Radiochemistry labs keep asking us for the same thing: a pair of through-wall master-slave manipulators for a small hot cell. The operator stands at the window and moves two handles, and two tongs inside copy his hands. We build to order, usually one cell per customer, about 40 pairs a year. Customers have around 60,000 euros for a pair, so parts and assembly should stay under 25,000.

The wall is 400 mm of concrete at 2.35 g/cm³. It gets two standard ports, 190.5 mm finished bore, 813 mm apart and 1,470 mm above the bench. We supply the port linings too. Each arm has to lift 4.5 kg at full stretch, get to things 2.1 m from the wall's inner face at port height, reach down to the bench and open its tong to 75 mm. The operator must feel what he touches, and he has to be able to carry on in a power cut. If he lets go with the tongs empty, the arms should stay where they are. Anything that does need electricity runs on 24 V, and remember that the dose in there kills electronics and is hard on plastics.

With the arm in it, the port has to shield as well as the wall around it. The cell is under suction, so it needn't be gas-tight. Nobody goes inside: worn tongs get changed in the cell, and everything else has to come out through the port to the operator's side. Please keep the pair to 170 kg, because many of these labs are upstairs and only have a light hoist.

# The design

**What 4.5 kg at full stretch does**

The payload is 44 N. I put the slave's shoulder 390 mm from the wall's inner face, which leaves 1.71 m to cover. An upper arm of 600 mm, a forearm of 1,130 mm and 261 mm of open tong give 1.99 m.

With the forearm level, the load at the pads turns the elbow with 44 x (1.13 + 0.246) = 61 N m. The forearm's own weight adds an estimated 22 N m. The upper arm carries 44 x 0.6 = 26 N m of payload.

**Hand power, and joints that fold**

Motors in the cell would die of the dose, and motors outside would stop in a power cut and need force sensing to give any feel. So the hand drives all seven motions mechanically, all but the grip one to one in angle.

A telescopic arm is the usual alternative. To stretch to 1.71 m and still work, say, 0.6 m below the port, it needs about three nested tubes on rollers, and every wrist cable must take up 1.1 m. Shoulder and elbow pins with ball bearings do the same job more cheaply.

**Rods for the shoulder, rope for the elbow**

The shoulder moves 80°, from 25° up to 55° down. A parallelogram of tie rods suits that: its 38 mm crank only falls to 38 x cos 40° = 29 mm at the ends. The master forearm leans through 150°, where such a crank would fall to 38 x cos 75° = 10 mm. The elbow therefore gets loops of 4 mm wire rope on 72 mm wheels. The pull is 83 / 0.036 = 2.3 kN against the rope's 10.7 kN, a factor of 4.6 before preload. Rods replace the rope in the straight runs, to cut stretch.

The long tie rod is a strut when someone bears down on a blocked slave. I assume 250 N on the 400 mm master upper arm: 100 N m / 0.029 = 3.4 kN. The 10 x 2.5 mm tube of the short rod would buckle at 0.3 kN over 1,700 mm. A 22 x 4.5 mm stainless tube has I = 10,100 mm⁴ and π²EI/L² = 6.7 kN. Its thinner end shanks, which pass the fork and the head plug, lower that to an estimated 5.5 kN.

The same 250 N at the handle, 0.89 m from the master's elbow, would pull the ropes with 250 x 0.89 / 0.036 = 6.2 kN. The head's upright rope alone would then put about 5.5 kN on a shoulder bearing good for 3.6 kN, so the elbow drive needs a torque limiter.

**A master that fits in front of the window**

The master's shoulder is 910 mm from the wall's outer face, so a master arm stretched level toward it must be shorter than that. Even at 400 + 750 mm it isn't. An electric index therefore raises the slave's forearm by up to 90° against the master's. A self-locking 24 V actuator of 1,500 N sits between two levers in the head. Its lever arm is never under 70 mm, so it gives at least 105 N m for the 61 N m of payload. It is on the operator's side, and in a power cut it stays put.

The short master has a price: the hand pushes 61 / 0.89 = 69 N for a 44 N load.

**Wrist and tong**

Two side bevels mesh with one output bevel. Turning together they tilt the tong, and turning against each other they twist it. Tilting the load takes 44.15 x 0.246 = 10.9 N m. Spur gears of 20 and 59 teeth bring the pull in each 1.2 mm cable down to 127 N; a drum straight on the bevel would need 375 N. The gears are hardened 420 stainless steel.

The forearm turns ±171° on a hollow spindle, through which the wrist and grip cables pass. A 12-tooth drum pinion drives its 24-tooth bevel ring.

The trigger's cable draws a slider, and two toggles shut parallel jaws. Near wide open, 2.7 mm of cable closes 10 mm, so a pad gets 0.27 of the pull. Rubber pads at a friction of 0.5 need 44 N each, which is 160 N of cable before the spring and friction. A ratchet in the handle keeps the grip.

**A port as heavy as the wall**

The wall is 40 cm x 2.35 = 94 g/cm². Four 30 mm steel plates in the through tube give 12 x 7.85 = 94. A stepped steel sleeve fills the space round that tube, and a fixed steel ring over its small step turns the 1.5 mm running gap into a dog-leg. The long tie rod rises and sinks by 9 mm and needs a slot, so it carries a 120 mm steel baffle in front of it.

**Weights on long levers**

Springs would have to follow every combination of swing and index, so I balance with steel discs: seven of 2.6 kg and one of 3.9 kg in each unit. The mass limit sets their radius. The shoulder's three discs sit at 565 mm; at half of that they would need to be twice as heavy, nearly 8 kg more per unit. The long levers add inertia. Swing, shoulder and elbow each have a friction lock with a knob.

When an arm swings outward, its weights lean inward. With both arms about 37° outward the two units' weights would meet, and could crush a hand. The stops in the wall collars therefore allow 45° inward but only 24° outward. There the weights reach at most 338 and 365 mm toward each other, which leaves 813 - 338 - 365 = 110 mm. That is room for a hand but not for an arm, which needs 120 mm by ISO 13854, so the weights also need a guard. The collars come in two hands, one of each in every unit. Otherwise the units are alike, and one in the wrong port could swing 45° outward again. Before release, each unit and its liner therefore need a mark for their side, and after every fitting the outward stop has to be tried. The price is reach to the side: at the bench a tong in line with its forearm gets 1,470 x tan 24° = 654 mm outward of its port, where 45° would give 1,172 mm.

**Made 80 units a year**

At 80 units a year, casting tools don't pay. Levers, head plates and links are cut by laser, and only their seats, steps and holes are machined. Housings and wrist shells are milled from 6061. Bevel teeth are milled gap by gap. The cost aim also makes master and slave share the root, elbow and wrist, so those come to 160 or more a year.

Bearings, rod ends, rope, actuator, switches and screws are bought.

**Cables and leads**

Six cables join the wrist and azimuth drums. Both strands of a loop go round opposite sides of every pin's idlers, so the loop keeps its length in every pose. In the through tube they become 2.5 mm rods. The grip cable runs in a sheath from each wrist to its root. All wiring is on the operator's side: a 24 V, 2 A supply, a relay box on the head, and the index switch and stop button on the handle.

**Putting it together and taking it out**

The through tube, with shields and sleeve, goes into the wall tube. Swing bearings and collars close both ends, and the whole slides into the liner. The head's left plate, the shoulder lever and the master arm follow. Then the long rod with its baffle goes in from the slave's end, before the shoulder fork, which the baffle can't pass. The other levers, the ropes, the slave arm and the head's right plate come next, and the cables are tensioned last.

For service the slave is indexed straight and level, three M8 screws come out, and the unit is drawn back. It needs about 2.8 m of travel on the operator's side. The port is then open and the slave may be contaminated, so the sources must be put away first, and a shield plug and a bag for the arm still have to be designed. Before release it also needs a carriage to bear the unit on the way: about 88 kg without its 9 kg liner, plus the port's missing steel and the torque limiter.

**Check against the brief**

- Lift 4.5 kg: to be tested. The thinnest margin is a shoulder bearing in the head, an estimated 3.2 kN on about 3.6 kN static. The rope's swaged pegs need a pull test.
- Reach 2.1 m from the wall: met, 2.38 m. Bench 1,470 mm down: met, 1,880 mm.
- Opening 75 mm: met, 86 mm.
- Power cut: met. All seven motions work without power; only the index stays where it is.
- Feel: to be tested. The elbow drive is an estimated 1,180 N m/rad, so the full load sinks about 70 mm, and the wrist's cables let the level tong sag by an estimated 5° more.
- Staying put: to be tested. The estimated imbalance is up to 1.3 N m, and the locks, once tightened, hold the three large axes. The forearm's turn and the wrist have neither weight nor lock, so only friction holds them. Whether it can carry the handle and the tong has to be worked out; if not, these axes need a brake.
- 24 V: met. Nothing in the cell is electric.
- Dose: missed by one acetal ring, otherwise to be tested. The cable sheath, its acetal guide ring, the rubber pads with their glue, the twist stop's glue and the bearings' grease will age. Acetal is among the first plastics to fail, so the ring must become PEEK or bronze; the others' life has to be worked out from the cell's dose rate.
- Shielding: missed in small places. Sliding rods have 0.5 mm of straight clearance, the baffle has a slit, and at the shoulder's range ends a sliver up to 8 mm high opens above it. Each port needs a survey on site. Steel must cover these gaps before release; its room and weight have to be worked out.
- Tong change in the cell: the lock ring frees it after three turns; handling is to be tested.
- Out through the port: missed as long as there is no carriage, shield plug or bag; the carriage's height, its travel and its hold on the head have to be worked out. The unit itself fits: with the tong untwisted, the straight slave stays within about 84 mm of the axis even with open jaws, and the port's radius is 95 mm. The empty forearm sags by 22 / 1,180 x 1.38 m = 26 mm at the tong, which the index has to trim out first.
- 170 kg: missed. I estimate 194 kg, 35 kg of it shielding. I see no cheap way to lose 24 kg, so I need the buyer's answer before release: may the units go up singly, at about 97 kg each before the added steel, torque limiter and guard?
- Cost: not costed; parts and assembly have to be priced against the 25,000 euros. Shared arm parts, laser-cut plate and an index without compensation serve it.

That last choice shows: indexing also tilts the tong by 14 / (14.5 x 2.95) = 0.33 of the index angle, and turns the forearm by 14 / 48 = 0.29 of it. The operator corrects both by hand. The model still lacks the steel over the port's gaps, the carriage, the torque limiter, the weights' guard, the plug and bag, the guide ring in PEEK or bronze, and the marks for left and right.

design.py (build123d, millimetres) builds the pieces and their assembly, and ends with product, the parts list, where each made piece names the folder of its shop programs. Part 1 of 5:

FILE: design.py
"""A pair of articulated through-wall master-slave manipulators, worked by wire ropes.

Every link hangs along -z from its pivot, and all pivots lie along x. Flat and turned pieces are built on the XY plane.
"""
from collections import defaultdict, namedtuple
from functools import cache
from math import acos, asin, atan2, ceil, cos, degrees, hypot, pi, radians, sin, sqrt, tan

from build123d import *


# ---------------------------------------------------------------- layout
PORT_PITCH = 813
PORT_HEIGHT = 1472
OVERHANG = 390  # hot face of the wall to the slave's shoulder
SPAN = 1700  # slave's shoulder to the head pin
DROP = 330  # head pin to the master's shoulder
UPPER = {"slave": 600, "master": 400}  # shoulder to elbow
FORE = {"slave": 1130, "master": 750}  # elbow to wrist
WRIST_OFFSET = 30  # the wrist pivot lies in front of the forearm

# swing about the tube, upper arm below level, elbow bend, azimuth, elevation, twist
Pose = namedtuple("Pose", "swing shoulder elbow azimuth elevation twist")
POSE = {"left": Pose(14, 34, 94, -21, 33, -5), "right": Pose(15, -15, 120, -16, 49, 15)}
SWING = {"left": (-24, 45), "right": (-45, 24)}  # less outward, where the two units' weights lean toward each other
SHOULDER = (-25, 55)
ELBOW = (0, 130)
LEAN = (-95, 55)  # of the master's forearm from plumb, whatever share shoulder and elbow have in it
ELEVATION = (-24, 116)
TWIST = 160
OPENING, OPENING_MAX = 76, 86
PAYLOAD = 4.5

# ---------------------------------------------------------------- fits and threads
EDGE = 0.5  # lead-in on seats and spigots
PLAY = 0.1  # end play of a stack, and the slip of a spigot
PLATE_PLAY = 0.25  # a side, where 8 mm plate keeps its rolled thickness (EN 485-3)
PRESS = 0.02  # the hole for a dowel or a pressed ring is so much under
RUN = 0.03  # and a link's eye so much over
TIGHT = 0.03  # a made axle is so much over its reamed hole
SNUG = 0.01  # the seat of a miniature bearing is so much under, M7
PITCH = {3: 0.5, 4: 0.7, 5: 0.8, 6: 1, 8: 1.25, 12: 1.75}
CLEAR = {3: 3.4, 4: 4.5, 5: 5.5, 6: 6.6, 8: 9, 12: 13.5}

# ---------------------------------------------------------------- bearings: bore, outside, width
TUBE_BEARING = (140, 166, 13)  # thin section
PIVOT_BEARING = (15, 28, 7)  # F6902
PIVOT_FLANGE_D, PIVOT_FLANGE = 30.5, 1.5
SHOULDER_BEARING = (15, 35, 11)  # 6202-NR, on the three shoulder pins
SNAP_RING_D, SNAP_RING_T, SHOULDER_PROUD = 39.7, 1.1, 3.2  # ISO 464; with this ring on a cheek, the bearing stands so far out
IDLER_BEARING = (15, 24, 5)  # 6802
AZIMUTH_BEARING = (45, 58, 7)  # 6809
WRIST_BEARING = DRUM_BEARING = (8, 16, 5)  # 688
STEM_BEARING = (10, 19, 5)  # 6800
GUIDE_BEARING = (5, 13, 4)  # 695
WHEEL_NEEDLES = (15, 21, 12)  # HK1512
STEM_NEEDLES = (12, 16, 10)  # HK1210
DRUM_NEEDLES = (8, 12, 8)  # HK0808
PINION_NEEDLES = (6, 10, 8)  # HK0608
NEEDLE_ROWS = {WHEEL_NEEDLES: (2, 20), STEM_NEEDLES: (1.5, 22), DRUM_NEEDLES: (1.5, 15), PINION_NEEDLES: (1.5, 12)}  # diameter and number of the needles
CUP_IN = 0.3  # a needle cup lies so far below its face
SHIM = (15, 21, 0.5)  # DIN 988; parts the idlers' outer rings from each other and from the walls
THRUST_D, THRUST_T = 28, 1  # bronze washers beside the wheels that run on needles

# ---------------------------------------------------------------- wall; y from its hot face
WALL_T = 400  # concrete
PORT_D = 190.5  # the standard 7.5 inch port, honed
LINER_D, LINER_Y = 206, (-55, 430)
LINER_WAIST_D, LINER_WAIST = 196, (0, WALL_T)  # the concrete holds the liner by it
SLEEVE_D, SLEEVE_BORE, SLEEVE_PLAY = 190, 160, 0.2
SLEEVE_Y = (-42, 440)
SLEEVE_WAIST_D, SLEEVE_WAIST, RAMP = 168, (80, 250), 15  # a land at each end bears in the port, and shields its rim
O_RING, O_RING_GROOVE_D, O_RING_GROOVE = (182, 5), 182.4, (390, 396.6)
LOCATE_Y = 414  # screws that hold the unit in its liner
COLLAR_T, COLLAR_BORE = 20, 132
COLLAR_RECESS_D, COLLAR_RECESS, COLLAR_POCKET_R = 157, 15.5, 84.5
COLLAR_SCREW_R, COLLAR_SCREWS = 89, range(0, 360, 60)
THREE, SQUARE, FOUR, SIX = range(0, 360, 120), range(0, 360, 90), range(45, 360, 90), range(30, 360, 60)
TRACK_D, TRACK_L, TRACK_PLAY = 148, 14, 0.4  # three screws centre each ring on the drawn tube
TUBE_D, TUBE_WALL = 130, 3
SHIELD_D, SHIELD_T, SHIELDS = 123.6, 30, 4  # a stack of steel plates amid the wall, cut to suit the through tube's measured bore
SHIELD_GAP, SHIELD_WAY = 1.5, 1  # room beside what swings; the way for a cable's or rope's rod is so much over it
SHIELD_NECK_D, SHIELD_NECK_L = 144, 36  # the small step of the steel sleeve round the stack
SHIELD_RING_L, SHIELD_RING_OFF = 80, 3  # stands in the wall tube, over that step and so far off its shoulder
CLAMP_R, CLAMP_T, CLAMP_SLIT, CLAMP_LUG, CLAMP_SCREW_R = 80, 20, 6, 20, 89  # the swing's lock
LOCK_STEM_D, LOCK_STEM_L, LOCK_JOURNAL, LOCK_STUD = 14, 240, 11, 38  # brings its knob down to the operator

# ---------------------------------------------------------------- shoulder; y from the slave's pin
FORK_R, FORK_GAP, FORK_FACE, FORK_SPOT_D = 26, 44, 55, 44
FORK_RING, FORK_FLOOR = (56, 70), 54
FORK_FILLET = 22
PLUG_L, PLUG_BORE = 30, 112  # spigots in both ends of the through tube, cut to suit its measured bore
GUARD_Y, GUARD_ARC, GUARD_T, GUARD_SCREW_ARC = (-10, 68), 96, 1.5, 60
PIN_D, PIN_END = 14.98, 3  # 15 f6, a close slip fit in link and bearings
CLIP_GROOVE, CLIP_SLOT, CLIP_T = 14.3, 1.1, 1  # DIN 471, 15 x 1
SPACER_D = 18
ROOT_R, ROOT_GAP, ROOT_SLOT, ROOT_END = 22.5, 14.1, 32, 45
EAR_R, EAR_END = 38, 9  # crank radius of the tie rods
EAR_PLATE_T, EAR_PLATE_HUB, EAR_DOWEL = 6, 16, (6, 26)  # each rod end lies between two cheeks
EAR_BLOCK, EAR_BLOCK_R, EAR_BLOCK_PITCH = (20, 26, 12.5), 31, 13  # holds the cheeks apart
UPPER_D, ARM_WALL, UPPER_SPIGOT = 45, 1.5, 40
UPPER_SCREWS = (10, 30)
PASSAGE = (2 * ROOT_GAP, 34, 6.5)  # cable way through root and elbow fork
SHEATH_STOP, SHEATH_STOP_Y, SHEATH_STOP_Z = (6, 41), 13, -65  # a pin across the root's cable way
CABLE_D, SHEATH_D, ROPE_D, LEAD_D = 1.2, 3, 4, 4
CABLE_ROD_D, CABLE_ROD_Y = 2.5, (220, SPAN - 260)  # in the through tube the cables go on as rods, which hardly stretch
ROPE_ROD_D, ROPE_FREE = 5, 80  # and so do the ropes, from this far off their wheels
IDLER_R, IDLER_RIM, IDLER_T, IDLER_GROOVE = 14, 15.7, 4.6, 3
WHEEL_R, WHEEL_RIM, WHEEL_X = 36, 38, (23.5, 42.5)
ARM_ROPE_X, TUBE_ROPE_X = 28.5, 35
WHEEL_SCREW_R = 24
BALL_T, ROD_END_L, ROD_END_IN = 9, 36, 12  # M6 rod end: ball, centre to stud's end, screwed in
ROD_D, ROD_WALL = 10, 2.5
LONG_ROD_D, LONG_ROD_WALL = 22, 4.5
ROD_SHANK = {"slave": 135, "head": 265}  # from each ball to the long rod's tube; solid shanks pass the fork and the head plug
ROD_SHANK_D, ROD_NOSE_L, ROD_SPIGOT_L = 14, 46, 30  # a shank's nose passes between the cheeks
BAFFLE_L, BAFFLE_W, BAFFLE_FOOT, BAFFLE_SLIT = 120, 30, 24, 5  # rides on the long rod and covers its slot in the shields
BAFFLE_OFF, BAFFLE_HEADROOM, BAFFLE_PLAY = 30, 1, 0.5  # from the stack and from the tube at mid travel; on its rod and between its guides
BAFFLE_PIN, BAFFLE_GUIDE, BAFFLE_GUIDE_IN, BAFFLE_GUIDE_Z = (4, 30), (8, 80), 16, 22
PEG_L, PEG_W, PEG_Z, PEG_DOWEL, PEG_DOWEL_Z = 16, 7, (-10, 4), (3, 10), -6  # swaged on a rope and pinned in a pocket of its wheel
BALL_POCKET, CABLE_HOLE = 3.2, 1.4  # a cable ends in a swaged ball of 2.5, which lies behind a hole that it can't pass
ANCHOR_ANGLE, ANCHOR_IN = 45, 0.8  # a drum's two anchors: from its x, and from its groove's flanks
BUCKLE_Y = 120  # the tube rope's turnbuckles lie so far before the head pin, in the open

# ---------------------------------------------------------------- head
HEAD_GAP, PLATE_T = 76, 8
HEAD_BLOCK = (-200, -170)
HEAD_SCREW_Z = 50
PLATE_R, PLATE_FOOT_R, PLATE_KNEE = 60, 36, (-140, -65, 30)
BAR_AT, BAR_D = (-62, -228), 20
LOCK_R, LOCK_OPEN = 90, -180  # under the master's pin; half a turn frees a lock
LOCK_PAD, LOCK_PAD_T, LOCK_SHOE_T = (58, 24, 6), 2, 10
STOP_DOWEL, STOP_ANGLE = (10, 26), 11.5  # two guide each lock's shoe, and end the travel of its quadrant
QUADRANT_T, QUADRANT_RIM, QUADRANT_SLOT, QUADRANT_WINDOW = 5, 14, 10.4, (56, 34)
LEVER_T, LEVER_HUB, LEVER_W, LEVER_WEIGHTS = 20, 48, 40, (565, 1)  # weights: radius, and angle back from the upright
SWING_T, SWING_HUB, SWING_W, SWING_WEIGHTS = 12, 37, 50, (470, -2.5)
INDEX_W, INDEX_WEIGHTS = 40, (632, 1.5)
SWING_X, INDEX_X, DROP_ROPE_X = 15, 43, 63
LEVER_WHEEL_T, LEVER_WHEEL_HUB = 26, 34
MASTER_WHEEL_RIM, MASTER_WHEEL_WAIST = 12, 20
TRIM = 40  # the weights slide so far
ACTUATOR_R, ACTUATOR_ANGLE, ACTUATOR_EYE = 410, 28, 12
INDEX_R, INDEX_ANGLE = 123, 145
ACTUATOR_IN, ACTUATOR_STROKE, ACTUATOR_LUG = 305, 200, 20
STUD_D, STUD_PIN, STUD_HEAD = 12, 6.3, (15, 2)  # the actuator hangs on two studs
E_CLIP = (5, 11, 0.7)  # DIN 6799: groove, outside, thickness
WEIGHT_D, SMALL_WEIGHT_D, WEIGHT_T = 160, 130, 25  # the large one sits on the swing lever
MAST_W, MAST_Z = 44, 365
BOX_AT, BOX, BOX_WALL, BOX_FLOOR, LID_T = (-40, -150), (88, 136, 46), 5, 4, 2
BOX_MOUNT, BOX_POST, BOX_PORT_Z = 50, 6, 30
BOARD, BOARD_Y, BOARD_Z, BOARD_POSTS = (72, 74, 1.6), 16, 9, (62, 64)
SOCKET_Y = -42
TERMINALS = {"supply": (19, -29), "stop": (6, -29), "switch": (-14, -29), "motor": (-16, 29)}  # on the board

# ---------------------------------------------------------------- elbow; z from its pin
ELBOW_R, ELBOW_GAP, ELBOW_FACE = 29, 38.5, 46
ELBOW_FLARE, ELBOW_NECK, ELBOW_CROTCH, CROTCH_R = 55, 108, 68, 6.5
RIB_X, RIB_W, RIB_Z, NOTCH_R = 33.7, 8, 20.5, 3.2  # a rib in the fork ends the bend in a notch of the housing
HOUSING_X, HOUSING_Y, HOUSING_END, HOUSING_EDGE = 38, 33, -147, 10
HOUSING_GAP, HOUSING_FRONT, HOUSING_FLOOR = 33, -20, -80
WINDOWS = ((40, -24, -80), (36, -97, -135))  # width, top, bottom
ELBOW_WHEEL_X, ELBOW_WHEEL_HUB, ELBOW_SCREW_R = 23, 1, 22
END_PLATE_T, END_PLATE_BORE, END_SCREWS = 5, 53, (30, 25)
AZIMUTH_STOP_R, AZIMUTH_STOP_ANGLE = 35.6, 25
SEAT_TOP, RING_ROOM = -84, -67
BEVEL_Z = -50  # apex of the azimuth gears
SPINDLE_BORE, SPINDLE_END, SPINDLE_PITCH = 38, -168, 1.5
SPINDLE_THREAD, CUFF_THREAD = -149, -151  # where the two threads begin
KEY_SLOTS, KEY_SLOT_W, KEY_SLOT_TOP = 12, 4.1, -155  # the tightened cuff is keyed in the nearest one
MODULE, ADDENDUM, DEDENDUM, FACE, BACKLASH = 2, 1.4, 1.9, 6, 0.3  # stub teeth
RING_TEETH, PINION_TEETH, MITRE_TEETH = 24, 12, 16
DRUM_R, DRUM_RIM, DRUM_FACE, DRUM_GROOVE, DRUM_END = 24, 25.2, 25.4, (26.4, 31.6), 32.5
DRUM_TURNS, DRUM_ROOM, AXLE_D = 1, (-10, -20, -26.5), 16  # the room's inner side, top and floor
CUFF_D, CUFF_TOP, CUFF_TAPER, CUFF_END, CUFF_SCREW_Z = 64, -153, -174, -186, -158
FORE_D, FORE_SPIGOT, FORE_SCREWS = 50, 32, 16
LEAD_HOLE_D, LEAD_HOLE_Z = 8, 60  # for a grommet

# ---------------------------------------------------------------- wrist; (y, z) from its pivot
SHELL_X, SHELL_R, SHELL_TOP, SHELL_EDGE = 31.5, 28, 64, 6
SHELL_BACK_R, SHELL_TIE, SHELL_TIE_R = 20, (27.5, -13), 11
SHELL_DEEP, SHELL_ROOM_R, SHELL_DRUM_ROOM = 24.7, 25, 16.5
SHELL_SLOT, SHELL_WINDOW, SHELL_WINDOW_TOP = 10, 7.5, 40
FLANGE_D, FLANGE_T = 60, 8
TENON_W, TENON_END, TENON_SCREWS = 38, 49, 20
WRIST_PLUG_BORE, WRIST_PLUG_SLOT = 39, (2.9, 12.9, 16)
GUIDE_Z, GUIDE_R, GUIDE_RIM, GUIDE_GROOVE, GUIDE_END = 36, 10, 11.2, 2, 21.1
SPUR_MODULE, SPUR_BACKLASH, SIDE_TEETH, WRIST_PINION_TEETH = 0.8, 0.08, 59, 20  # each cable runs 2.95 times as fast as its bevel
WRIST_PINION_D, WRIST_PINION_COLLAR, WRIST_AXLE_END = 13, 13.8, (5, 6.5)
WRIST_DRUM_R, WRIST_DRUM_RIM, WRIST_DRUM, WRIST_GROOVE, WRIST_TURNS = 14.5, 15.7, (2.5, 12.5), (3.5, 11.5), 2
YOKE_D, YOKE_X, YOKE_Z, YOKE_SLOT, YOKE_FLOOR = 28, 10.4, (-10.5, 6.5), 4.2, -7
TRUNNION_COLLAR = 10.4
ROLLER_R, ROLLER_T, ROLLER_GROOVE = 6.6, 4, 1.3
STEM_GROOVE, STEM_WASHER = 9.6, 1  # DIN 471, 10 x 1
STEM_RACE, STEM_END, STEM_BORE, STEM_SQUARE = -23, -62, 5, 8
DOG_T, DOG_R, DOG_TIP, TWIST_PIN_D = 5, 6.4, 8.5, 3  # a dog on the stem meets a dowel in the neck
SIDE_SEAT, SIDE_SPUR, BEVEL_LIP, BEVEL_BACK = 13.2, (18.5, 24.2), 6.5, 3
SHANK_D, SHANK_END = 19, -49
NECK_D, NECK_Z, NECK_KEY_Z = 40, (-37, -72), -43.5
NECK_ROOM, NECK_WEB, NECK_BORE = 17.2, (-62.5, -66), 11.5
# The ring's spigot locks the tong on the neck. With the ring screwed back by three turns, the open tong slides off sideways.
COUPLING_M, COUPLING_RELIEF, COUPLING_D, COUPLING_FLATS, COUPLING_HEAD = 24, 22.4, 20, 17, (-109, -118)
RING_Z, RING_SPIGOT = (-75, -93), (27, 2)

# ---------------------------------------------------------------- tong; (x, z) from the wrist pivot
TONG_RIDGE, TONG_RIM, TONG_X = 15, 10.5, 42
TONG_OUTLINE = ((20, -93, 2), (37, -120, 25), (43, -144, 7), (0, -178, 45))  # corners and their radii
TOGGLE_POCKET = ((19.5, -115, 5), (19.5, -126, 5), (11.5, -141), (6, -151))
LINK_POCKET, TONG_BRIDGE = ((19, -115, 5), (38, -134)), 10
COUPLING_FLOOR = -123.5
INNER_PIVOT, OUTER_PIVOT = (21, -151), (35, -141)
LINK_L, LINK_T, LINK_R = 62, 8, 5.5
TAIL_L, TAIL_ANGLE, TAIL_R = 28.5, 145, 4  # the outer link is a bell crank
TOGGLE_L, TOGGLE_T, TOGGLE_R = 15.5, 3, 3.5
TONG_SCREW = (16.5, -106)
JAW_T, JAW_L, JAW_FACE, JAW_BOSS, PAD_T, PAD_L = 16, 57, 10, 7, 2, 36
SLIDER_EYE, SLIDER_STEM, SLIDER_L, SLIDER_HEAD, SLIDER_PIN = 8, 4, 32, (11, 8), (3, 20)
HOOK_STEM, HOOK_HEAD, HOOK_T = 3, 6, 2  # the plunger's foot hooks into a T-slot of the slider
PISTON_L, SWAGE_D, SWAGE_L = 8, 4, 10  # the plunger is swaged on the grip cable
SPRING_D, SPRING_WIRE, SPRING_COILS, SPRING_FREE = 11, 1, 12, 61

# ---------------------------------------------------------------- handle
HANDLE_T, HANDLE_EDGE, HANDLE_HEAD, HANDLE_CHIN, HANDLE_FLOOR = 30, 4, (-37, 62), -160, -128
GRIP_END, GRIP_Z, POMMEL = 140, (-120, -156), (96, 4)
TRIGGER_AT, TRIGGER_L, TRIGGER_T, TRIGGER_STOP_R = (38, -172), 85, 8, 15
TRIGGER_TRAVEL = 64  # 42 of cable: 28 shut the jaws, and 14 more take up the cable's stretch
SECTOR, SECTOR_LIP, SECTOR_GROOVE, NIPPLE_AT, NIPPLE_WAY = (146, 244), 1.4, 1.6, (33, 234), 218  # the cable's swaged ball lies under the ratchet
RATCHET_T, RATCHET_R, RATCHET_PITCH, RATCHET_SCREWS = 4, (22, 40.7, 42), 3, (29, (175, 205))
PAWL_AT, PAWL_TIP, PAWL_THROW, PAWL_HUB, PAWL_RIDGE = (-25, -141), (41, 197), 12, 5, 10  # tip: radius and angle from the trigger's pivot
PAWL_KNEE, PAWL_TAB, PAWL_STOP = 48, (49, 228), 12  # the forefinger flicks the tab
DETENT, DETENT_BALL, DETENT_STROKE, DETENT_SET = (5, 12), 3, 0.9, 0.2  # a ball plunger holds the pawl on or off
SWITCH_AT, SWITCH_PANEL = (44, -113), 2
BUTTON_POCKET, WIRE_WAY = (102, 13.2, 27), (5.2, 4.5)  # front, half height and depth; width and depth
COVER_T, COVER_SCREWS = 1.5, ((48, -147), (94, -147), (94, -129))
CLAMP_Z = -106.5
LEAD_CLIP_Y, LEAD_CLIP_REACH = 22, 10


# ================================================================ drawing aids
X, Y, Z = Vector(1, 0, 0), Vector(0, 1, 0), Vector(0, 0, 1)
O = Vector(0, 0, 0)


def polar(r, angle, z=0):
    return Vector(r * cos(radians(angle)), r * sin(radians(angle)), z)


def flat_face(path):
    """The face inside a closed run of points and (start, middle, end) arcs, looking up."""
    edges = []
    for here, after in zip(path, path[1:] + path[:1]):
        if len(here) == 3:
            edges.append(Edge.make_three_point_arc(*here))
        if (after[0] - here[-1]).length > 1e-5:
            edges.append(Edge.make_line(here[-1], after[0]))
    face = Face(Wire(edges))
    return face if face.normal_at().Z > 0 else -face


def outline(*corners):
    """A polygon. A third number rounds its corner, or chamfers it if it is negative."""
    points, path = [Vector(c[0], c[1]) for c in corners], []
    for i, (corner, p) in enumerate(zip(corners, points)):
        size = corner[2] if len(corner) > 2 else 0
        a, b = (points[i - 1] - p).normalized(), (points[(i + 1) % len(points)] - p).normalized()
        lean = acos(max(-1, min(1, a.dot(b)))) / 2
        if size > 0:
            path.append((p + a * size / tan(lean), p + (a + b).normalized() * (size / sin(lean) - size), p + b * size / tan(lean)))
        else:
            path += [(p - a * size,), (p - b * size,)] if size else [(p,)]
    return flat_face(path)


def rectangle(u0, u1, v0, v1, r=0):
    return outline((u0, v0, r), (u1, v0, r), (u1, v1, r), (u0, v1, r))


def heading(a, b):
    """Direction of the tangent from one circle (u, v, r) to the next; r is negative where the line goes round clockwise."""
    return degrees(atan2(b[1] - a[1], b[0] - a[0]) - asin((b[2] - a[2]) / hypot(b[0] - a[0], b[1] - a[1])))


def belt(*circles):
    """The outline that runs counter-clockwise round circles (u, v, r); a negative r is a hollow."""
    path = []
    for i, c in enumerate(circles):
        start, end = heading(circles[i - 1], c), heading(c, circles[(i + 1) % len(circles)])
        wrap = (end - start) % 360 if c[2] > 0 else -((start - end) % 360)
        path.append(tuple(Vector(c[0], c[1]) + polar(c[2], start - 90 + wrap * k) for k in ((0, 0.5, 1) if c[2] else (0,))))
    return flat_face(path)


def arc_slot(r, middle, travel, width):
    """The slot in which a pin at radius r swings through an angle."""
    a, b, w = middle - travel / 2, middle + travel / 2, width / 2
    return flat_face([
        (polar(r + w, a), polar(r + w, middle), polar(r + w, b)), (polar(r + w, b), polar(r, b) + polar(w, b + 90), polar(r - w, b)),
        (polar(r - w, b), polar(r - w, middle), polar(r - w, a)), (polar(r - w, a), polar(r, a) + polar(w, a - 90), polar(r + w, a))])


def half(*corners):
    """A half section (r, z), to be turned about z."""
    return Plane.XZ * outline(*corners)


def side(face, x):
    """An outline (y, z), stood up at x."""
    return Plane.YZ.offset(x) * face


def level(face, z):
    return Plane.XY.offset(z) * face


def crank(r, angle):
    """A point (u, v) at an angle back from the upright."""
    return r * sin(radians(angle)), r * cos(radians(angle))


Bore = namedtuple("Bore", "kind at along d depth blind pitch sink", defaults=(False, 0, 0))


def drilled(at, along, d, depth, blind=False):
    return Bore("drill", Vector(at), Vector(along), d, depth, blind)


def clearance(at, along, m, depth):
    return drilled(at, along, CLEAR[m], depth)


def sunk(at, along, m, depth):
    """For an ISO 10642 head."""
    return Bore("drill", Vector(at), Vector(along), CLEAR[m], depth, sink=2.24 * m)


def tapped(at, along, m, depth, blind=False, pitch=0):
    return Bore("tap", Vector(at), Vector(along), m, depth, blind, pitch or PITCH[m])


def reamed(at, along, d, depth, blind=False):
    return Bore("ream", Vector(at), Vector(along), d, depth, blind)


def seat(at, along, d, depth):
    """Bored or milled to size, with a lead-in."""
    return Bore("seat", Vector(at), Vector(along), d, depth, sink=d + 2 * EDGE)


def anchor_z(groove, sense):
    """Where a cable that is wound on counter-clockwise (1) or clockwise (-1) ends in its drum."""
    return -groove[sense < 0] - sense * ANCHOR_IN


def cable_anchors(r, groove, faces):
    """In a drum, for two cables: a pocket under the groove for each one's ball, and the hole through which it comes up."""
    floor, ends = r - CABLE_D / 2, [(-sense * ANCHOR_ANGLE, anchor_z(groove, sense)) for sense in (1, -1)]
    return [h for a, z in ends for h in (drilled(polar(floor - BALL_POCKET, a, -faces[1]), Z, BALL_POCKET, faces[1] - faces[0]),
                                         drilled(polar(floor, a, z), polar(-1, a), CABLE_HOLE, BALL_POCKET))]


def radial(kind, r, z, angles, *sizes):
    return [kind(polar(r, a, z), polar(-1, a), *sizes) for a in angles]


def core(hole):
    """Diameter and full depth of the drill that goes first."""
    if hole.kind == "tap":
        return round(hole.d - hole.pitch + 0.01, 1), hole.depth + 3 * hole.pitch * hole.blind
    if hole.kind == "ream":
        return round(hole.d - (0.2 if hole.d < 13 else 0.5), 1), hole.depth + 0.6 * hole.blind
    return hole.d, hole.depth


def drill(holes):
    """Cuts holes in the piece that is being built. Threads are plain, at their major diameter."""
    for h in holes:
        r, (pilot, deep) = h.d / 2, core(h)
        mouth = [(h.sink / 2, 0), (r, h.sink / 2 - r)] if h.sink else [(r, 0)]
        foot = [(pilot / 2, h.depth), (pilot / 2, deep)] if deep > h.depth else []
        section = half((0, 0), *mouth, (r, h.depth), *foot, (0, deep + 0.3 * pilot * h.blind))
        revolve(Plane(h.at, z_dir=h.along) * section, Axis(h.at, h.along), mode=Mode.SUBTRACT)


def bevel_blank(teeth, mate):
    """Toe and heel (r, z) of the teeth's tips. The apex is the origin, and the gear lies below it."""
    cone, slant = atan2(teeth, mate), MODULE * hypot(teeth, mate) / 2
    heel = (MODULE * teeth / 2 + ADDENDUM * cos(cone), ADDENDUM * sin(cone) - MODULE * mate / 2)
    return tuple(round(v * (1 - FACE / slant), 1) for v in heel), tuple(round(v, 1) for v in heel)


def bevel_gap(teeth, mate):
    """One gap of a straight bevel gear, 20 degrees, as an outline (along the pitch circle, above it) on the back cone."""
    r = MODULE * teeth / 2 / cos(atan2(teeth, mate))
    base, involute = r * cos(radians(20)), lambda a: tan(a) - a

    def flank(height):
        turn = (pi * MODULE + BACKLASH) / (4 * r) - involute(radians(20)) + involute(acos(min(1, base / (r + height))))
        return (r + height) * sin(turn), (r + height) * cos(turn) - r

    low = max(base - r, -DEDENDUM)
    points = [flank(low + (ADDENDUM + 0.6 - low) * k) for k in (0, 0.5, 1)]
    foot = [(points[0][0], -DEDENDUM)] if low > -DEDENDUM else []
    right, left = [Vector(u, v) for u, v in foot + points], [Vector(-u, v) for u, v in foot + points]
    return flat_face([*[(p,) for p in right[:-3]], tuple(right[-3:]), tuple(left[:-4:-1]), *[(p,) for p in left[:-3]]])


def bevel_cut(teeth, mate, toe, heel, floor=None):
    """The gap at +x, from one share of the cone's length to another; it runs out level on a floor."""
    pitch_point = Vector(MODULE * teeth / 2, 0, -MODULE * mate / 2)
    ends = [Plane(pitch_point * k, x_dir=-Y, z_dir=-pitch_point).location * bevel_gap(teeth, mate).scale(k, about=(0, 0, 0)) for k in (toe, heel)]
    gap = Solid.make_loft([face.outer_wire() for face in ends], ruled=True)
    return gap.split(Plane.XY.offset(floor)) if floor else gap


def spur_ring(teeth, hub):
    """Involute teeth, 20 degrees, round a hub of this radius; one of them lies at +x."""
    r = SPUR_MODULE * teeth / 2
    base, root, tip, involute = r * cos(radians(20)), r - 1.25 * SPUR_MODULE, r + SPUR_MODULE, lambda a: tan(a) - a
    thick = lambda at: degrees((pi * SPUR_MODULE / 2 - SPUR_BACKLASH) / (2 * r) + involute(radians(20)) - involute(acos(min(1, base / at))))
    path = []
    for middle in (360 * k / teeth for k in range(teeth)):
        rise, fall = ([polar(at, middle + s * thick(at)) for at in (root, max(root, base), r, tip)] for s in (-1, 1))
        path += [(rise[0],), tuple(rise[1:]), tuple(fall[:0:-1]), (fall[0],)]
    return Face(flat_face(path).outer_wire(), [Wire.make_circle(hub)])


def spur_tip(teeth):
    return SPUR_MODULE * (teeth / 2 + 1)


def waist(r, small, z0, z1):
    """Corners (r, z) of a long recess with a ramp at each end."""
    ramp = (r - small) / tan(radians(RAMP))
    return [(r, z0), (small, z0 + ramp), (small, z1 - ramp), (r, z1)]


# ================================================================ sizes that follow
PIVOT_SEAT, SHOULDER_SEAT = PIVOT_BEARING[1] - PRESS, SHOULDER_BEARING[1] - PRESS  # N7
WHEEL_SEAT = WHEEL_NEEDLES[1] - TIGHT  # R7
TUBE_BORE = TUBE_D - 2 * TUBE_WALL
TUBE_L = SPAN + HEAD_BLOCK[0] - FORK_RING[1]
SLEEVE_L = SLEEVE_Y[1] - SLEEVE_Y[0]
SHIELD_L = SHIELDS * SHIELD_T
SHIELD_FRONT = (WALL_T - SHIELD_L) // 2
SHIELD_RING_Y = SHIELD_FRONT + SHIELD_NECK_L - SHIELD_RING_OFF - SHIELD_RING_L
SHIELD_Y = range(SHIELD_FRONT, SHIELD_FRONT + SHIELD_L, SHIELD_T)
LONG_ROD_L = SPAN - sum(ROD_SHANK.values())
BAFFLE_Y = OVERHANG + SHIELD_FRONT - BAFFLE_OFF - BAFFLE_L  # from the slave's ball
LAND_D = PORT_D - SLEEVE_PLAY
IDLER_W = IDLER_BEARING[2]
IDLER_PITCH = IDLER_W + SHIM[2]
WRIST_IDLERS = [IDLER_PITCH * k for k in (1, 2)]  # on both sides of the grip's idler
WRIST_STACK = WRIST_IDLERS[1] + IDLER_W / 2
AZIMUTH_IDLERS = [IDLER_W / 2 - ROOT_R - IDLER_PITCH * k for k in (1, 2)]
ELBOW_IDLERS = [IDLER_W / 2 - HOUSING_GAP + SHIM[2] + IDLER_PITCH * k for k in (1, 0)]
STACK_END = AZIMUTH_IDLERS[1] - IDLER_W / 2
EAR_FACE = -ROOT_R - EAR_BLOCK[2]
ROD_X = -ROOT_R - EAR_BLOCK[2] / 2
LEVER_X = EAR_FACE - LEVER_T
BALL_GAP = (EAR_BLOCK[2] - BALL_T) / 2
ACTUATOR_X = INDEX_X - EDGE - ACTUATOR_LUG / 2
EAR_T = ACTUATOR_X - ACTUATOR_LUG / 2 - EDGE - SWING_X
HEAD_FACE = HEAD_GAP + PLATE_T
HEAD_ROOM = HEAD_FACE + PLATE_PLAY
QUADRANT_X = HEAD_GAP - LOCK_PAD_T - QUADRANT_T
INSET = PIVOT_BEARING[2] - PIVOT_FLANGE  # a pivot bearing reaches so far into its cheek
SHOULDER_INSET = SHOULDER_BEARING[2] - SHOULDER_PROUD
SHOULDER_MIDDLE, LEAN_MIDDLE = sum(SHOULDER) / 2, sum(LEAN) / 2
EARS = [crank(EAR_R, SHOULDER_MIDDLE - 90), crank(EAR_R, SHOULDER_MIDDLE)]  # for the long tie rod, for the upright one
ROOT_BLOCK, LEVER_BLOCK = 180, SHOULDER_MIDDLE - 45  # where an ear block stands clear of the cables
INDEX_PIN, ACTUATOR_PIN = crank(INDEX_R, INDEX_ANGLE), crank(ACTUATOR_R, ACTUATOR_ANGLE)
ANCHOR = 90 - sum(ELBOW) / 2  # where an arm's rope never leaves its wheel
AZIMUTH = 180 - degrees(asin((4 + 7) / 2 / AZIMUTH_STOP_R))  # a screw's head meets a dowel
GUIDE_Y = WRIST_OFFSET - GUIDE_R
SPUR_RATIO, SPUR_CENTRES = SIDE_TEETH / WRIST_PINION_TEETH, SPUR_MODULE * (SIDE_TEETH + WRIST_PINION_TEETH) / 2
WRIST_AXLE = (WRIST_OFFSET, sqrt(SPUR_CENTRES**2 - WRIST_OFFSET**2))
STEM_SEAT = SHANK_END - STEM_BEARING[2]
STEM_CLIP = STEM_SEAT - STEM_WASHER


def link_angle(opening):
    return degrees(asin((opening / 2 + JAW_FACE - INNER_PIVOT[0]) / LINK_L))


def tail_pin(opening):
    return Vector(OUTER_PIVOT) + polar(TAIL_L, TAIL_ANGLE + link_angle(opening))


def slider_z(opening):
    tail = tail_pin(opening)
    return tail.Y - sqrt(TOGGLE_L**2 - tail.X**2)


GRIP_TRAVEL = slider_z(0) - slider_z(OPENING_MAX)
TRIGGER_ARM = TRIGGER_AT[0]
TRIGGER_SHUT = ceil(degrees(GRIP_TRAVEL / TRIGGER_ARM))  # the pads press on each other, and the pawl finds a tooth
SPRING_FITTED = NECK_WEB[1] - slider_z(OPENING) - SLIDER_L - PISTON_L


# ================================================================ wall
LINER_L = LINER_Y[1] - LINER_Y[0]
LINER_HOLES = radial(clearance, LINER_D / 2, LOCATE_Y - LINER_Y[0], THREE, 8, 9)
LINER_RECESS = waist(LINER_D / 2, LINER_WAIST_D / 2, *[y - LINER_Y[0] for y in LINER_WAIST])


def liner_blank():
    r, bore = LINER_D / 2, PORT_D / 2
    return half((bore, 0, -1), (r, 0, -1), *LINER_RECESS, (r, LINER_L, -1), (bore, LINER_L, -2))


@cache
def make_liner():
    with BuildPart() as liner:
        revolve(liner_blank(), Axis.Z)
        drill(LINER_HOLES)
    return liner.part


SHIELD_RING_SCREWS = radial(clearance, SLEEVE_WAIST_D / 2, SHIELD_RING_Y + SHIELD_RING_L / 2 - SLEEVE_Y[0], THREE, 5, 5)
WALL_TUBE_HOLES = [
    *[tapped(polar(COLLAR_SCREW_R, a, z), way, 5, 12, True) for z, way in ((0, Z), (SLEEVE_L, -Z)) for a in COLLAR_SCREWS],
    *radial(tapped, LAND_D / 2, LOCATE_Y - SLEEVE_Y[0], THREE, 8, 16), *SHIELD_RING_SCREWS]
SLEEVE_RECESS = waist(LAND_D / 2, SLEEVE_WAIST_D / 2, *[y - SLEEVE_Y[0] for y in SLEEVE_WAIST])
SEAL_GROOVE = [y - SLEEVE_Y[0] for y in O_RING_GROOVE]


@cache
def make_wall_tube():
    r, bore, housing, deep, floor = LAND_D / 2, SLEEVE_BORE / 2, TUBE_BEARING[1] / 2, TUBE_BEARING[2], O_RING_GROOVE_D / 2
    with BuildPart() as tube:
        revolve(half((housing, 0, -EDGE), (r, 0, -1), *SLEEVE_RECESS, (r, SEAL_GROOVE[0]), (floor, SEAL_GROOVE[0]), (floor, SEAL_GROOVE[1]), (r, SEAL_GROOVE[1]), (r, SLEEVE_L, -1),
                     (housing, SLEEVE_L, -EDGE), (housing, SLEEVE_L - deep), (bore, SLEEVE_L - deep), (bore, deep), (housing, deep)), Axis.Z)
        drill(WALL_TUBE_HOLES)
    return tube.part


WALL_COLLAR_SCREWS = [clearance(polar(COLLAR_SCREW_R, a, COLLAR_T), -Z, 5, COLLAR_T) for a in COLLAR_SCREWS]


@cache
def make_wall_collar(span):
    """span: the stop screw's travel from the top, seen from the collar's outer face."""
    r, recess = SLEEVE_D / 2, COLLAR_RECESS_D / 2
    head, corner = 5, 3  # the stop screw's head ends the swing on the pocket's two end walls
    centre = COLLAR_POCKET_R - corner
    travel = {-1: -span[0], 1: span[1]}
    turn = {s: s * (travel[s] + degrees(asin((head - corner) / centre))) for s in travel}
    end = lambda s: (polar(centre, turn[s]) + polar(corner, s * (travel[s] + 90)), polar(centre, turn[s]) + polar(corner, s * (travel[s] + 45)), polar(COLLAR_POCKET_R, turn[s]))
    pocket = flat_face([(polar(head, -travel[-1] - 90),), end(-1), (end(-1)[2], polar(COLLAR_POCKET_R, 0), end(1)[2]), end(1)[::-1], (polar(head, travel[1] + 90),)])
    with BuildPart() as collar:
        revolve(half((recess, 0), (r, 0, -EDGE), (r, COLLAR_T, -2), (COLLAR_BORE / 2, COLLAR_T, -EDGE), (COLLAR_BORE / 2, COLLAR_RECESS), (recess, COLLAR_RECESS)), Axis.Z)
        extrude(pocket, COLLAR_RECESS, mode=Mode.SUBTRACT)
        drill(WALL_COLLAR_SCREWS)
    return collar.part


CLAMP_SCREWS = [clearance(polar(COLLAR_SCREW_R, a, CLAMP_T), -Z, 5, CLAMP_T) for a in COLLAR_SCREWS[1:3]]
CLAMP_JAW = CLAMP_LUG - CLAMP_SLIT / 2
LOCK_COLLAR_HOLES = [*CLAMP_SCREWS, reamed((-CLAMP_LUG, -CLAMP_SCREW_R, CLAMP_T / 2), X, LOCK_JOURNAL, CLAMP_JAW),
                     tapped((CLAMP_LUG, -CLAMP_SCREW_R, CLAMP_T / 2), -X, 8, CLAMP_JAW)]
CLAMP_BORE = TUBE_D + PLAY


def lock_collar_outline():
    ear, corner, hollow = SLEEVE_D / 2 - COLLAR_SCREW_R, 3, 5
    tip, foot = CLAMP_SCREW_R + 10 - corner, sqrt((CLAMP_R + hollow + PLAY) ** 2 - (CLAMP_LUG + hollow) ** 2)
    ears = [(h.at.X, h.at.Y, ear) for h in CLAMP_SCREWS]
    return belt(*ears, (0, 0, CLAMP_R), (-CLAMP_LUG - hollow, -foot, -hollow), (corner - CLAMP_LUG, -tip, corner), (CLAMP_LUG - corner, -tip, corner),
                (CLAMP_LUG + hollow, -foot, -hollow), (0, 0, CLAMP_R))


@cache
def make_lock_collar():
    """A slit ring on the cold collar; its screw draws it round the through tube."""
    with BuildPart() as collar:
        extrude(lock_collar_outline(), CLAMP_T)
        with BuildSketch():
            Circle(CLAMP_BORE / 2)
            Rectangle(CLAMP_SLIT, SLEEVE_D, align=(Align.CENTER, Align.MAX))
        extrude(amount=CLAMP_T, mode=Mode.SUBTRACT)
        drill(LOCK_COLLAR_HOLES)
    return collar.part


LOCK_STEM_HOLES = [tapped(Z * LOCK_STEM_L, -Z, 8, 33, True)]
LOCK_STEM_RELIEF = (6.4, CLAMP_JAW + 3)  # its diameter, and where the thread begins


@cache
def make_lock_stem():
    """Its journal lies in the collar's first jaw, so that a push on the knob doesn't bend the thread."""
    r, journal, neck, begin = LOCK_STEM_D / 2, LOCK_JOURNAL / 2 - PLAY, LOCK_STEM_RELIEF[0] / 2, -LOCK_STEM_RELIEF[1]
    with BuildPart() as stem:
        revolve(half((0, -LOCK_STUD), (4, -LOCK_STUD, -0.8), (4, begin), (neck, begin), (neck, -CLAMP_JAW), (journal, -CLAMP_JAW, -EDGE), (journal, 0),
                     (r, 0), (r, LOCK_STEM_L, -EDGE), (0, LOCK_STEM_L)), Axis.Z)
        drill(LOCK_STEM_HOLES)
    return stem.part


TRACK_RING_HOLES = radial(tapped, TRACK_D / 2, TRACK_L / 2, THREE, 6, 10)


@cache
def make_track_ring():
    bore, journal, deep = (TUBE_D + TRACK_PLAY) / 2, TUBE_BEARING[0] / 2 + PRESS, TUBE_BEARING[2]
    with BuildPart() as ring:
        revolve(half((bore, -deep, -EDGE), (journal, -deep, -EDGE), (journal, 0), (TRACK_D / 2, 0), (TRACK_D / 2, TRACK_L, -EDGE), (bore, TRACK_L, -EDGE)), Axis.Z)
        drill(TRACK_RING_HOLES)
    return ring.part


TUBE_SCREWS = [radial(clearance, TUBE_D / 2, z, SIX, 5, 4) for z in (PLUG_L / 2, TUBE_L - PLUG_L / 2)]
SHIELD_SCREW_HOLES = [h for y in SHIELD_Y for h in radial(clearance, TUBE_D / 2, OVERHANG - FORK_RING[1] + y + SHIELD_T / 2, THREE, 5, 4)]
THROUGH_TUBE_HOLES = TUBE_SCREWS[0] + TUBE_SCREWS[1] + SHIELD_SCREW_HOLES + [  # and one for each track ring's key screw
    drilled((TUBE_D / 2, 0, OVERHANG - FORK_RING[1] + y), -X, 6.1, 4) for y in (SLEEVE_Y[0] - TRACK_L / 2, SLEEVE_Y[1] + TRACK_L / 2)]


@cache
def make_through_tube():
    with BuildPart() as tube:
        with BuildSketch():
            Circle(TUBE_D / 2)
            Circle(TUBE_BORE / 2, mode=Mode.SUBTRACT)
        extrude(amount=TUBE_L)
        drill(THROUGH_TUBE_HOLES)
    return tube.part


# (x, z) of the rods in the through tube: wrist, four strands, azimuth, two, and the grip
CABLE_RODS = [(x, sense * IDLER_R) for k, sense in enumerate((-1, 1)) for x in (WRIST_IDLERS[k], -WRIST_IDLERS[k], AZIMUTH_IDLERS[k])] + [(0, IDLER_R)]
BAFFLE_GUIDES = [reamed((BAFFLE_GUIDE_Z, ROD_X + s * (BAFFLE_W + BAFFLE_PLAY + BAFFLE_GUIDE[0]) / 2, 0), Z, BAFFLE_GUIDE[0] - PRESS, BAFFLE_GUIDE_IN, True) for s in (1, -1)]
SHIELD_HOLES = [
    *[drilled((z, x, SHIELD_T), -Z, CABLE_ROD_D + SHIELD_WAY, SHIELD_T) for x, z in CABLE_RODS], *BAFFLE_GUIDES,
    *[drilled((s * WHEEL_R, TUBE_ROPE_X, SHIELD_T), -Z, ROPE_ROD_D + SHIELD_WAY, SHIELD_T) for s in (1, -1)], *radial(tapped, SHIELD_D / 2, SHIELD_T / 2, THREE, 5, 10, True)]
ROD_LOW = EAR_R * cos(radians(SHOULDER[1] - SHOULDER_MIDDLE))  # the long tie rod sinks to this at both ends of the shoulder's range


def shield_slot():
    r = LONG_ROD_D / 2 + SHIELD_GAP
    return belt((ROD_LOW, ROD_X, r), (EAR_R, ROD_X, r))


def shield_blank():
    return half((0, 0), (SHIELD_D / 2, 0, -1), (SHIELD_D / 2, SHIELD_T, -1), (0, SHIELD_T))


@cache
def make_shield():
    """Stops what would shine along the tube."""
    with BuildPart() as shield:
        revolve(shield_blank(), Axis.Z)
        extrude(shield_slot(), SHIELD_T, mode=Mode.SUBTRACT)
        drill(SHIELD_HOLES)
    return shield.part


SHIELD_SLEEVE_D = SLEEVE_BORE - 2 * SHIELD_GAP
SHIELD_SCREWS = {length: [h for y in plates for h in radial(sunk, d / 2, y - SHIELD_FRONT + SHIELD_T / 2, THREE, 5, (d - TUBE_D) / 2 + 1)]
                 for length, d, plates in ((16, SHIELD_NECK_D, SHIELD_Y[:1]), (25, SHIELD_SLEEVE_D, SHIELD_Y[1:]))}

@cache
def make_shield_sleeve():
    """Fills the room between the two tubes, and swings with the inner one. Its screws, set with thread lock, also hold the shields."""
    bore, neck, r = (TUBE_D + TRACK_PLAY) / 2, SHIELD_NECK_D / 2, SHIELD_SLEEVE_D / 2
    with BuildPart() as sleeve:
        revolve(half((bore, 0, -1), (neck, 0, -1), (neck, SHIELD_NECK_L), (r, SHIELD_NECK_L, -1), (r, SHIELD_L, -1), (bore, SHIELD_L, -1)), Axis.Z)
        for holes in SHIELD_SCREWS.values():
            drill(holes)
    return sleeve.part


SHIELD_RING_D = SLEEVE_BORE - TRACK_PLAY
SHIELD_RING_HOLES = radial(tapped, SHIELD_RING_D / 2, SHIELD_RING_L / 2, THREE, 5, 7)


@cache
def make_shield_ring():
    """With the sleeve's step it makes a dog-leg of the running gap."""
    bore, r = SHIELD_NECK_D / 2 + SHIELD_GAP, SHIELD_RING_D / 2
    with BuildPart() as ring:
        revolve(half((bore, 0, -1), (r, 0, -1), (r, SHIELD_RING_L, -1), (bore, SHIELD_RING_L, -1)), Axis.Z)
        drill(SHIELD_RING_HOLES)
    return ring.part


BAFFLE_BORE = drilled(Z * BAFFLE_L, -Z, LONG_ROD_D + BAFFLE_PLAY, BAFFLE_L)
BAFFLE_PIN_HOLE = reamed((0, BAFFLE_W / 2, BAFFLE_L / 2), -Y, BAFFLE_PIN[0] + RUN, BAFFLE_W)
BAFFLE_SLIT_Y, BAFFLE_SLIT_TOP = AZIMUTH_IDLERS[1] - ROD_X, round(IDLER_R + CABLE_ROD_D / 2 + SHIELD_GAP - ROD_LOW, 1)


@cache
def make_baffle():
    """Rises and sinks with the long tie rod; +x is up. Its back follows the through tube's bore, and its slit straddles an azimuth rod."""
    with BuildPart() as baffle:
        with BuildSketch():
            with Locations((-EAR_R, -ROD_X)):
                Circle(TUBE_BORE / 2 - BAFFLE_HEADROOM)
            with Locations((-BAFFLE_FOOT, 0)):
                Rectangle(TUBE_BORE, BAFFLE_W, align=(Align.MIN, Align.CENTER), mode=Mode.INTERSECT)
            with Locations((BAFFLE_SLIT_TOP, BAFFLE_SLIT_Y)):
                Rectangle(BAFFLE_FOOT, BAFFLE_SLIT, align=(Align.MAX, Align.CENTER), mode=Mode.SUBTRACT)
        extrude(amount=BAFFLE_L)
        drill([BAFFLE_BORE, BAFFLE_PIN_HOLE])
        chamfer(baffle.edges().filter_by(GeomType.CIRCLE).filter_by(lambda e: abs(2 * e.radius - BAFFLE_BORE.d) < PLAY), EDGE)
    return baffle.part


# ================================================================ shoulder
def round_y(kind, r, y, angles, *sizes):
    """Radial holes round the through tube's axis, counted from the top."""
    return [kind((r * sin(radians(a)), y, r * cos(radians(a))), (-sin(radians(a)), 0, -cos(radians(a))), *sizes) for a in angles]


SPIGOT_R = TUBE_BORE / 2 - PLAY
GUARD_SCREWS = (-GUARD_SCREW_ARC / 2, GUARD_SCREW_ARC / 2)
SHOULDER_FORK_HOLES = [
    *[seat(X * s * FORK_FACE, X * -s, SHOULDER_SEAT, FORK_FACE - FORK_GAP) for s in (1, -1)],
    *round_y(tapped, SPIGOT_R, FORK_RING[1] + PLUG_L / 2, SIX, 5, 8), *round_y(tapped, TUBE_D / 2, sum(FORK_RING) / 2, GUARD_SCREWS, 4, 11)]


def shoulder_fork_blank():
    end = FORK_RING[1] + PLUG_L
    return outline((0, -FORK_R - 1), (TUBE_D / 2, -FORK_R - 1), (TUBE_D / 2, FORK_RING[1]), (SPIGOT_R, FORK_RING[1]), (SPIGOT_R, end, -1),
                   (PLUG_BORE / 2, end, -1), (PLUG_BORE / 2, FORK_FLOOR), (0, FORK_FLOOR))


@cache
def make_shoulder_fork():
    r, ring, end = TUBE_D / 2 + 1, FORK_RING[0], FORK_RING[1] + PLUG_L + 1
    cheek = outline((-FORK_R, -FORK_R, FORK_R), (ring, -FORK_R, FORK_FILLET), (ring, -r), (end, -r), (end, r), (ring, r), (ring, FORK_R, FORK_FILLET), (-FORK_R, FORK_R, FORK_R))
    with BuildPart() as fork:
        revolve(shoulder_fork_blank(), Axis.Y)
        extrude(side(cheek, 0), r, both=True, mode=Mode.INTERSECT)
        extrude(side(rectangle(-r, ring, -r, r), 0), FORK_GAP, both=True, mode=Mode.SUBTRACT)
        for s in (1, -1):
            with BuildSketch(Plane.YZ.offset(s * FORK_FACE)):
                Circle(FORK_SPOT_D / 2)
            extrude(amount=s * (r - FORK_FACE), mode=Mode.SUBTRACT)
        drill(SHOULDER_FORK_HOLES)
    return fork.part


GUARD_HOLES = round_y(clearance, TUBE_D / 2 + GUARD_T, sum(FORK_RING) / 2, GUARD_SCREWS, 4, 2 * GUARD_T)


@cache
def make_guard():
    with BuildPart() as guard:
        revolve(Rot(0, -90 - GUARD_ARC / 2, 0) * rectangle(TUBE_D / 2, TUBE_D / 2 + GUARD_T, *GUARD_Y), Axis.Y, GUARD_ARC)
        drill(GUARD_HOLES)
    return guard.part


@cache
def make_pin(face, proud=PIVOT_FLANGE):
    """For two bearings that stand proud of cheeks at this distance from the middle."""
    r, groove, clip = PIN_D / 2, CLIP_GROOVE / 2, face + proud
    end = [(r, clip), (groove, clip), (groove, clip + CLIP_SLOT), (r, clip + CLIP_SLOT), (r, clip + PIN_END, -EDGE), (0, clip + PIN_END)]
    with BuildPart() as pin:
        revolve(half(*[(c[0], -c[1], *c[2:]) for c in end[::-1]], *end), Axis.Z)
    return pin.part


@cache
def make_sleeve(d, bore, length):
    """Spacers and plain rings."""
    with BuildPart() as sleeve:
        with BuildSketch():
            Circle(d / 2)
            Circle(bore / 2, mode=Mode.SUBTRACT)
        extrude(amount=length)
        if length > 5:
            chamfer(sleeve.edges().filter_by(GeomType.CIRCLE), 0.2)
    return sleeve.part


def make_spacer(room):
    return make_sleeve(SPACER_D, PIVOT_BEARING[0] + PLAY, room - PLAY)


def make_sheath_ring():
    return make_sleeve(2 * IDLER_R - SHEATH_D, PIVOT_BEARING[0] + PLAY, IDLER_W)


def make_ball_spacer():
    return make_sleeve(9, EAR_DOWEL[0] + PLAY, BALL_GAP - PLAY / 2)


def make_thrust_washer():
    return make_sleeve(THRUST_D, PIVOT_BEARING[0] + PLAY, THRUST_T - PLAY)


@cache
def make_pulley(bore, r, rim, width, groove):
    """For a cable whose middle runs at radius r."""
    floor, lead_in = r - CABLE_D / 2, -0.3 * (bore > 6)
    with BuildPart() as pulley:
        revolve(half((bore / 2, -width / 2, lead_in), (rim, -width / 2), (rim, -groove / 2), (floor, -groove / 2), (floor, groove / 2), (rim, groove / 2),
                     (rim, width / 2), (bore / 2, width / 2, lead_in)), Axis.Z)
    return pulley.part


def make_idler():
    return make_pulley(IDLER_BEARING[1] - SNUG, IDLER_R, IDLER_RIM, IDLER_T, IDLER_GROOVE)


def rope_groove(z):
    r, floor = ROPE_D / 2 + PLAY, WHEEL_R - ROPE_D / 2
    return [(WHEEL_RIM, z - r), (floor, z - r, r), (floor, z + r, r), (WHEEL_RIM, z + r)]


Peg = namedtuple("Peg", "angle z face deep")  # its place in a wheel, and the face from which its dowel goes in, and how far


def peg_holes(*pegs):
    return [reamed(polar(WHEEL_R + PEG_DOWEL_Z, p.angle, p.face), Z if p.z > p.face else -Z, PEG_DOWEL[0] - PRESS, p.deep) for p in pegs]


def peg_pocket(peg):
    """Its floor."""
    end, floor = (PEG_L - PEG_W) / 2, polar(WHEEL_R + PEG_Z[0], peg.angle, peg.z)
    return Plane(floor, x_dir=polar(1, peg.angle + 90), z_dir=polar(1, peg.angle)) * belt((-end, 0, PEG_W / 2), (end, 0, PEG_W / 2))


def cut_peg_pockets(*pegs):
    for peg in pegs:
        extrude(peg_pocket(peg), PEG_Z[1] - PEG_Z[0], mode=Mode.SUBTRACT)


PEG_SAG = WHEEL_R - sqrt(WHEEL_R**2 - (PEG_L / 2) ** 2)  # drilled aslant from both ends, the rope's hole follows the wheel
PEG_WAYS = [Vector(s * PEG_L / 2, 0, PEG_SAG).normalized() for s in (1, -1)]
PEG_HOLES = [*[drilled(Z * PLAY - way * (PEG_L / 2 + EDGE), way, ROPE_D + 0.3, PEG_L / 2 + 2 * EDGE) for way in PEG_WAYS],
             drilled((0, -PEG_W / 2, PEG_DOWEL_Z), Y, PEG_DOWEL[0] + 2 * PLAY, PEG_W)]


@cache
def make_peg():
    """The rope runs through it along x. It is swaged over its whole length, in a die that keeps its outline, and proof loaded."""
    with BuildPart() as peg:
        with BuildSketch(Plane.XY.offset(PEG_Z[0])):
            SlotOverall(PEG_L - PLAY, PEG_W - PLAY)
        extrude(amount=PEG_Z[1] - PEG_Z[0])
        chamfer(peg.edges().group_by(Axis.Z)[0], EDGE)
        drill(PEG_HOLES)
    return peg.part


WHEEL_T = WHEEL_X[1] - WHEEL_X[0]
DOUBLE_WHEEL_PEGS = [Peg(ANCHOR, ARM_ROPE_X - WHEEL_X[0], 0, WHEEL_T), Peg(180 - LEAN_MIDDLE, TUBE_ROPE_X - WHEEL_X[0], WHEEL_T, WHEEL_T)]


@cache
def make_double_wheel():
    bore, flange, inner = PIVOT_SEAT / 2, PIVOT_FLANGE_D / 2 + PLAY, WHEEL_T - PIVOT_FLANGE
    with BuildPart() as wheel:
        revolve(half((bore, PIVOT_FLANGE, -0.3), (flange, PIVOT_FLANGE), (flange, 0), (WHEEL_RIM, 0), *[c for p in DOUBLE_WHEEL_PEGS for c in rope_groove(p.z)],
                     (WHEEL_RIM, WHEEL_T), (flange, WHEEL_T), (flange, inner), (bore, inner, -0.3)), Axis.Z)
        cut_peg_pockets(*DOUBLE_WHEEL_PEGS)
        drill(peg_holes(*DOUBLE_WHEEL_PEGS))
    return wheel.part


def block_holes(angle):
    """(u, v) of an ear block's screw and dowel."""
    return [crank(EAR_BLOCK_R + s * EAR_BLOCK_PITCH / 2, angle) for s in (-1, 1)]


def ear_outline():
    ends = (EARS[1], block_holes(LEVER_BLOCK)[1], EARS[0], block_holes(ROOT_BLOCK)[1])
    return belt((0, 0, EAR_PLATE_HUB), *[(*at, EAR_END) for at in ends])


EAR_PLATE_SCREWS = {ROOT_BLOCK: sunk((*block_holes(ROOT_BLOCK)[0], 0), Z, 6, EAR_PLATE_T), LEVER_BLOCK: sunk((*block_holes(LEVER_BLOCK)[0], EAR_PLATE_T), -Z, 6, EAR_PLATE_T)}
EAR_PLATE_HOLES = [
    reamed(Z * EAR_PLATE_T, -Z, PIVOT_BEARING[0], EAR_PLATE_T), *EAR_PLATE_SCREWS.values(),
    *[reamed((*at, EAR_PLATE_T), -Z, EAR_DOWEL[0] + RUN, EAR_PLATE_T) for at in (*EARS, block_holes(ROOT_BLOCK)[1], block_holes(LEVER_BLOCK)[1])]]


@cache
def make_ear_plate():
    """The second cheek of the tie rods' pins, on the slave's root and on the shoulder lever."""
    with BuildPart() as plate:
        extrude(ear_outline(), EAR_PLATE_T)
        drill(EAR_PLATE_HOLES)
    return plate.part


EAR_BLOCK_HOLES = [clearance((0, -EAR_BLOCK_PITCH / 2, EAR_BLOCK[2]), -Z, 6, EAR_BLOCK[2]), reamed((0, EAR_BLOCK_PITCH / 2, EAR_BLOCK[2]), -Z, EAR_DOWEL[0] + RUN, EAR_BLOCK[2])]


@cache
def make_ear_block():
    """Its round end passes the azimuth cable when the arm is raised."""
    with BuildPart() as block:
        with BuildSketch():
            SlotOverall(EAR_BLOCK[1], EAR_BLOCK[0], rotation=90)
        extrude(amount=EAR_BLOCK[2])
        drill(EAR_BLOCK_HOLES)
    return block.part


SHEATH_STOP_HOLES = [drilled((SHEATH_STOP[0] / 2, 0, SHEATH_STOP_Y), -X, SHEATH_D + 0.2, SHEATH_STOP[0] / 2, True), drilled((-SHEATH_STOP[0] / 2, 0, SHEATH_STOP_Y), X, CABLE_HOLE, SHEATH_STOP[0] / 2)]


@cache
def make_sheath_stop():
    """The grip cable's sheath ends in it, and the cable goes on toward -x."""
    r, end = (SHEATH_STOP[0] + TIGHT) / 2, SHEATH_STOP[1] / 2
    with BuildPart() as pin:
        revolve(half((0, -end), (r, -end, -EDGE), (r, end, -EDGE), (0, end)), Axis.Z)
        drill(SHEATH_STOP_HOLES)
    return pin.part


UPPER_SPIGOT_R = UPPER_D / 2 - ARM_WALL - PLAY
ROOT_CHEEK = ROOT_R - ROOT_GAP
ROOT_HOLES = [
    reamed(X * -ROOT_R, X, PIVOT_BEARING[0], 2 * ROOT_R), *[reamed((-ROOT_R, *at), X, EAR_DOWEL[0] - PRESS, ROOT_CHEEK) for at in (*EARS, block_holes(ROOT_BLOCK)[1])],
    tapped((-ROOT_R, *block_holes(ROOT_BLOCK)[0]), X, 6, ROOT_CHEEK), *radial(reamed, UPPER_SPIGOT_R, SHEATH_STOP_Z, (90, 270), SHEATH_STOP[0], 5),
    *[h for z in UPPER_SCREWS for h in radial(tapped, UPPER_SPIGOT_R, -ROOT_END - z, (0, 180), 4, 9)]]
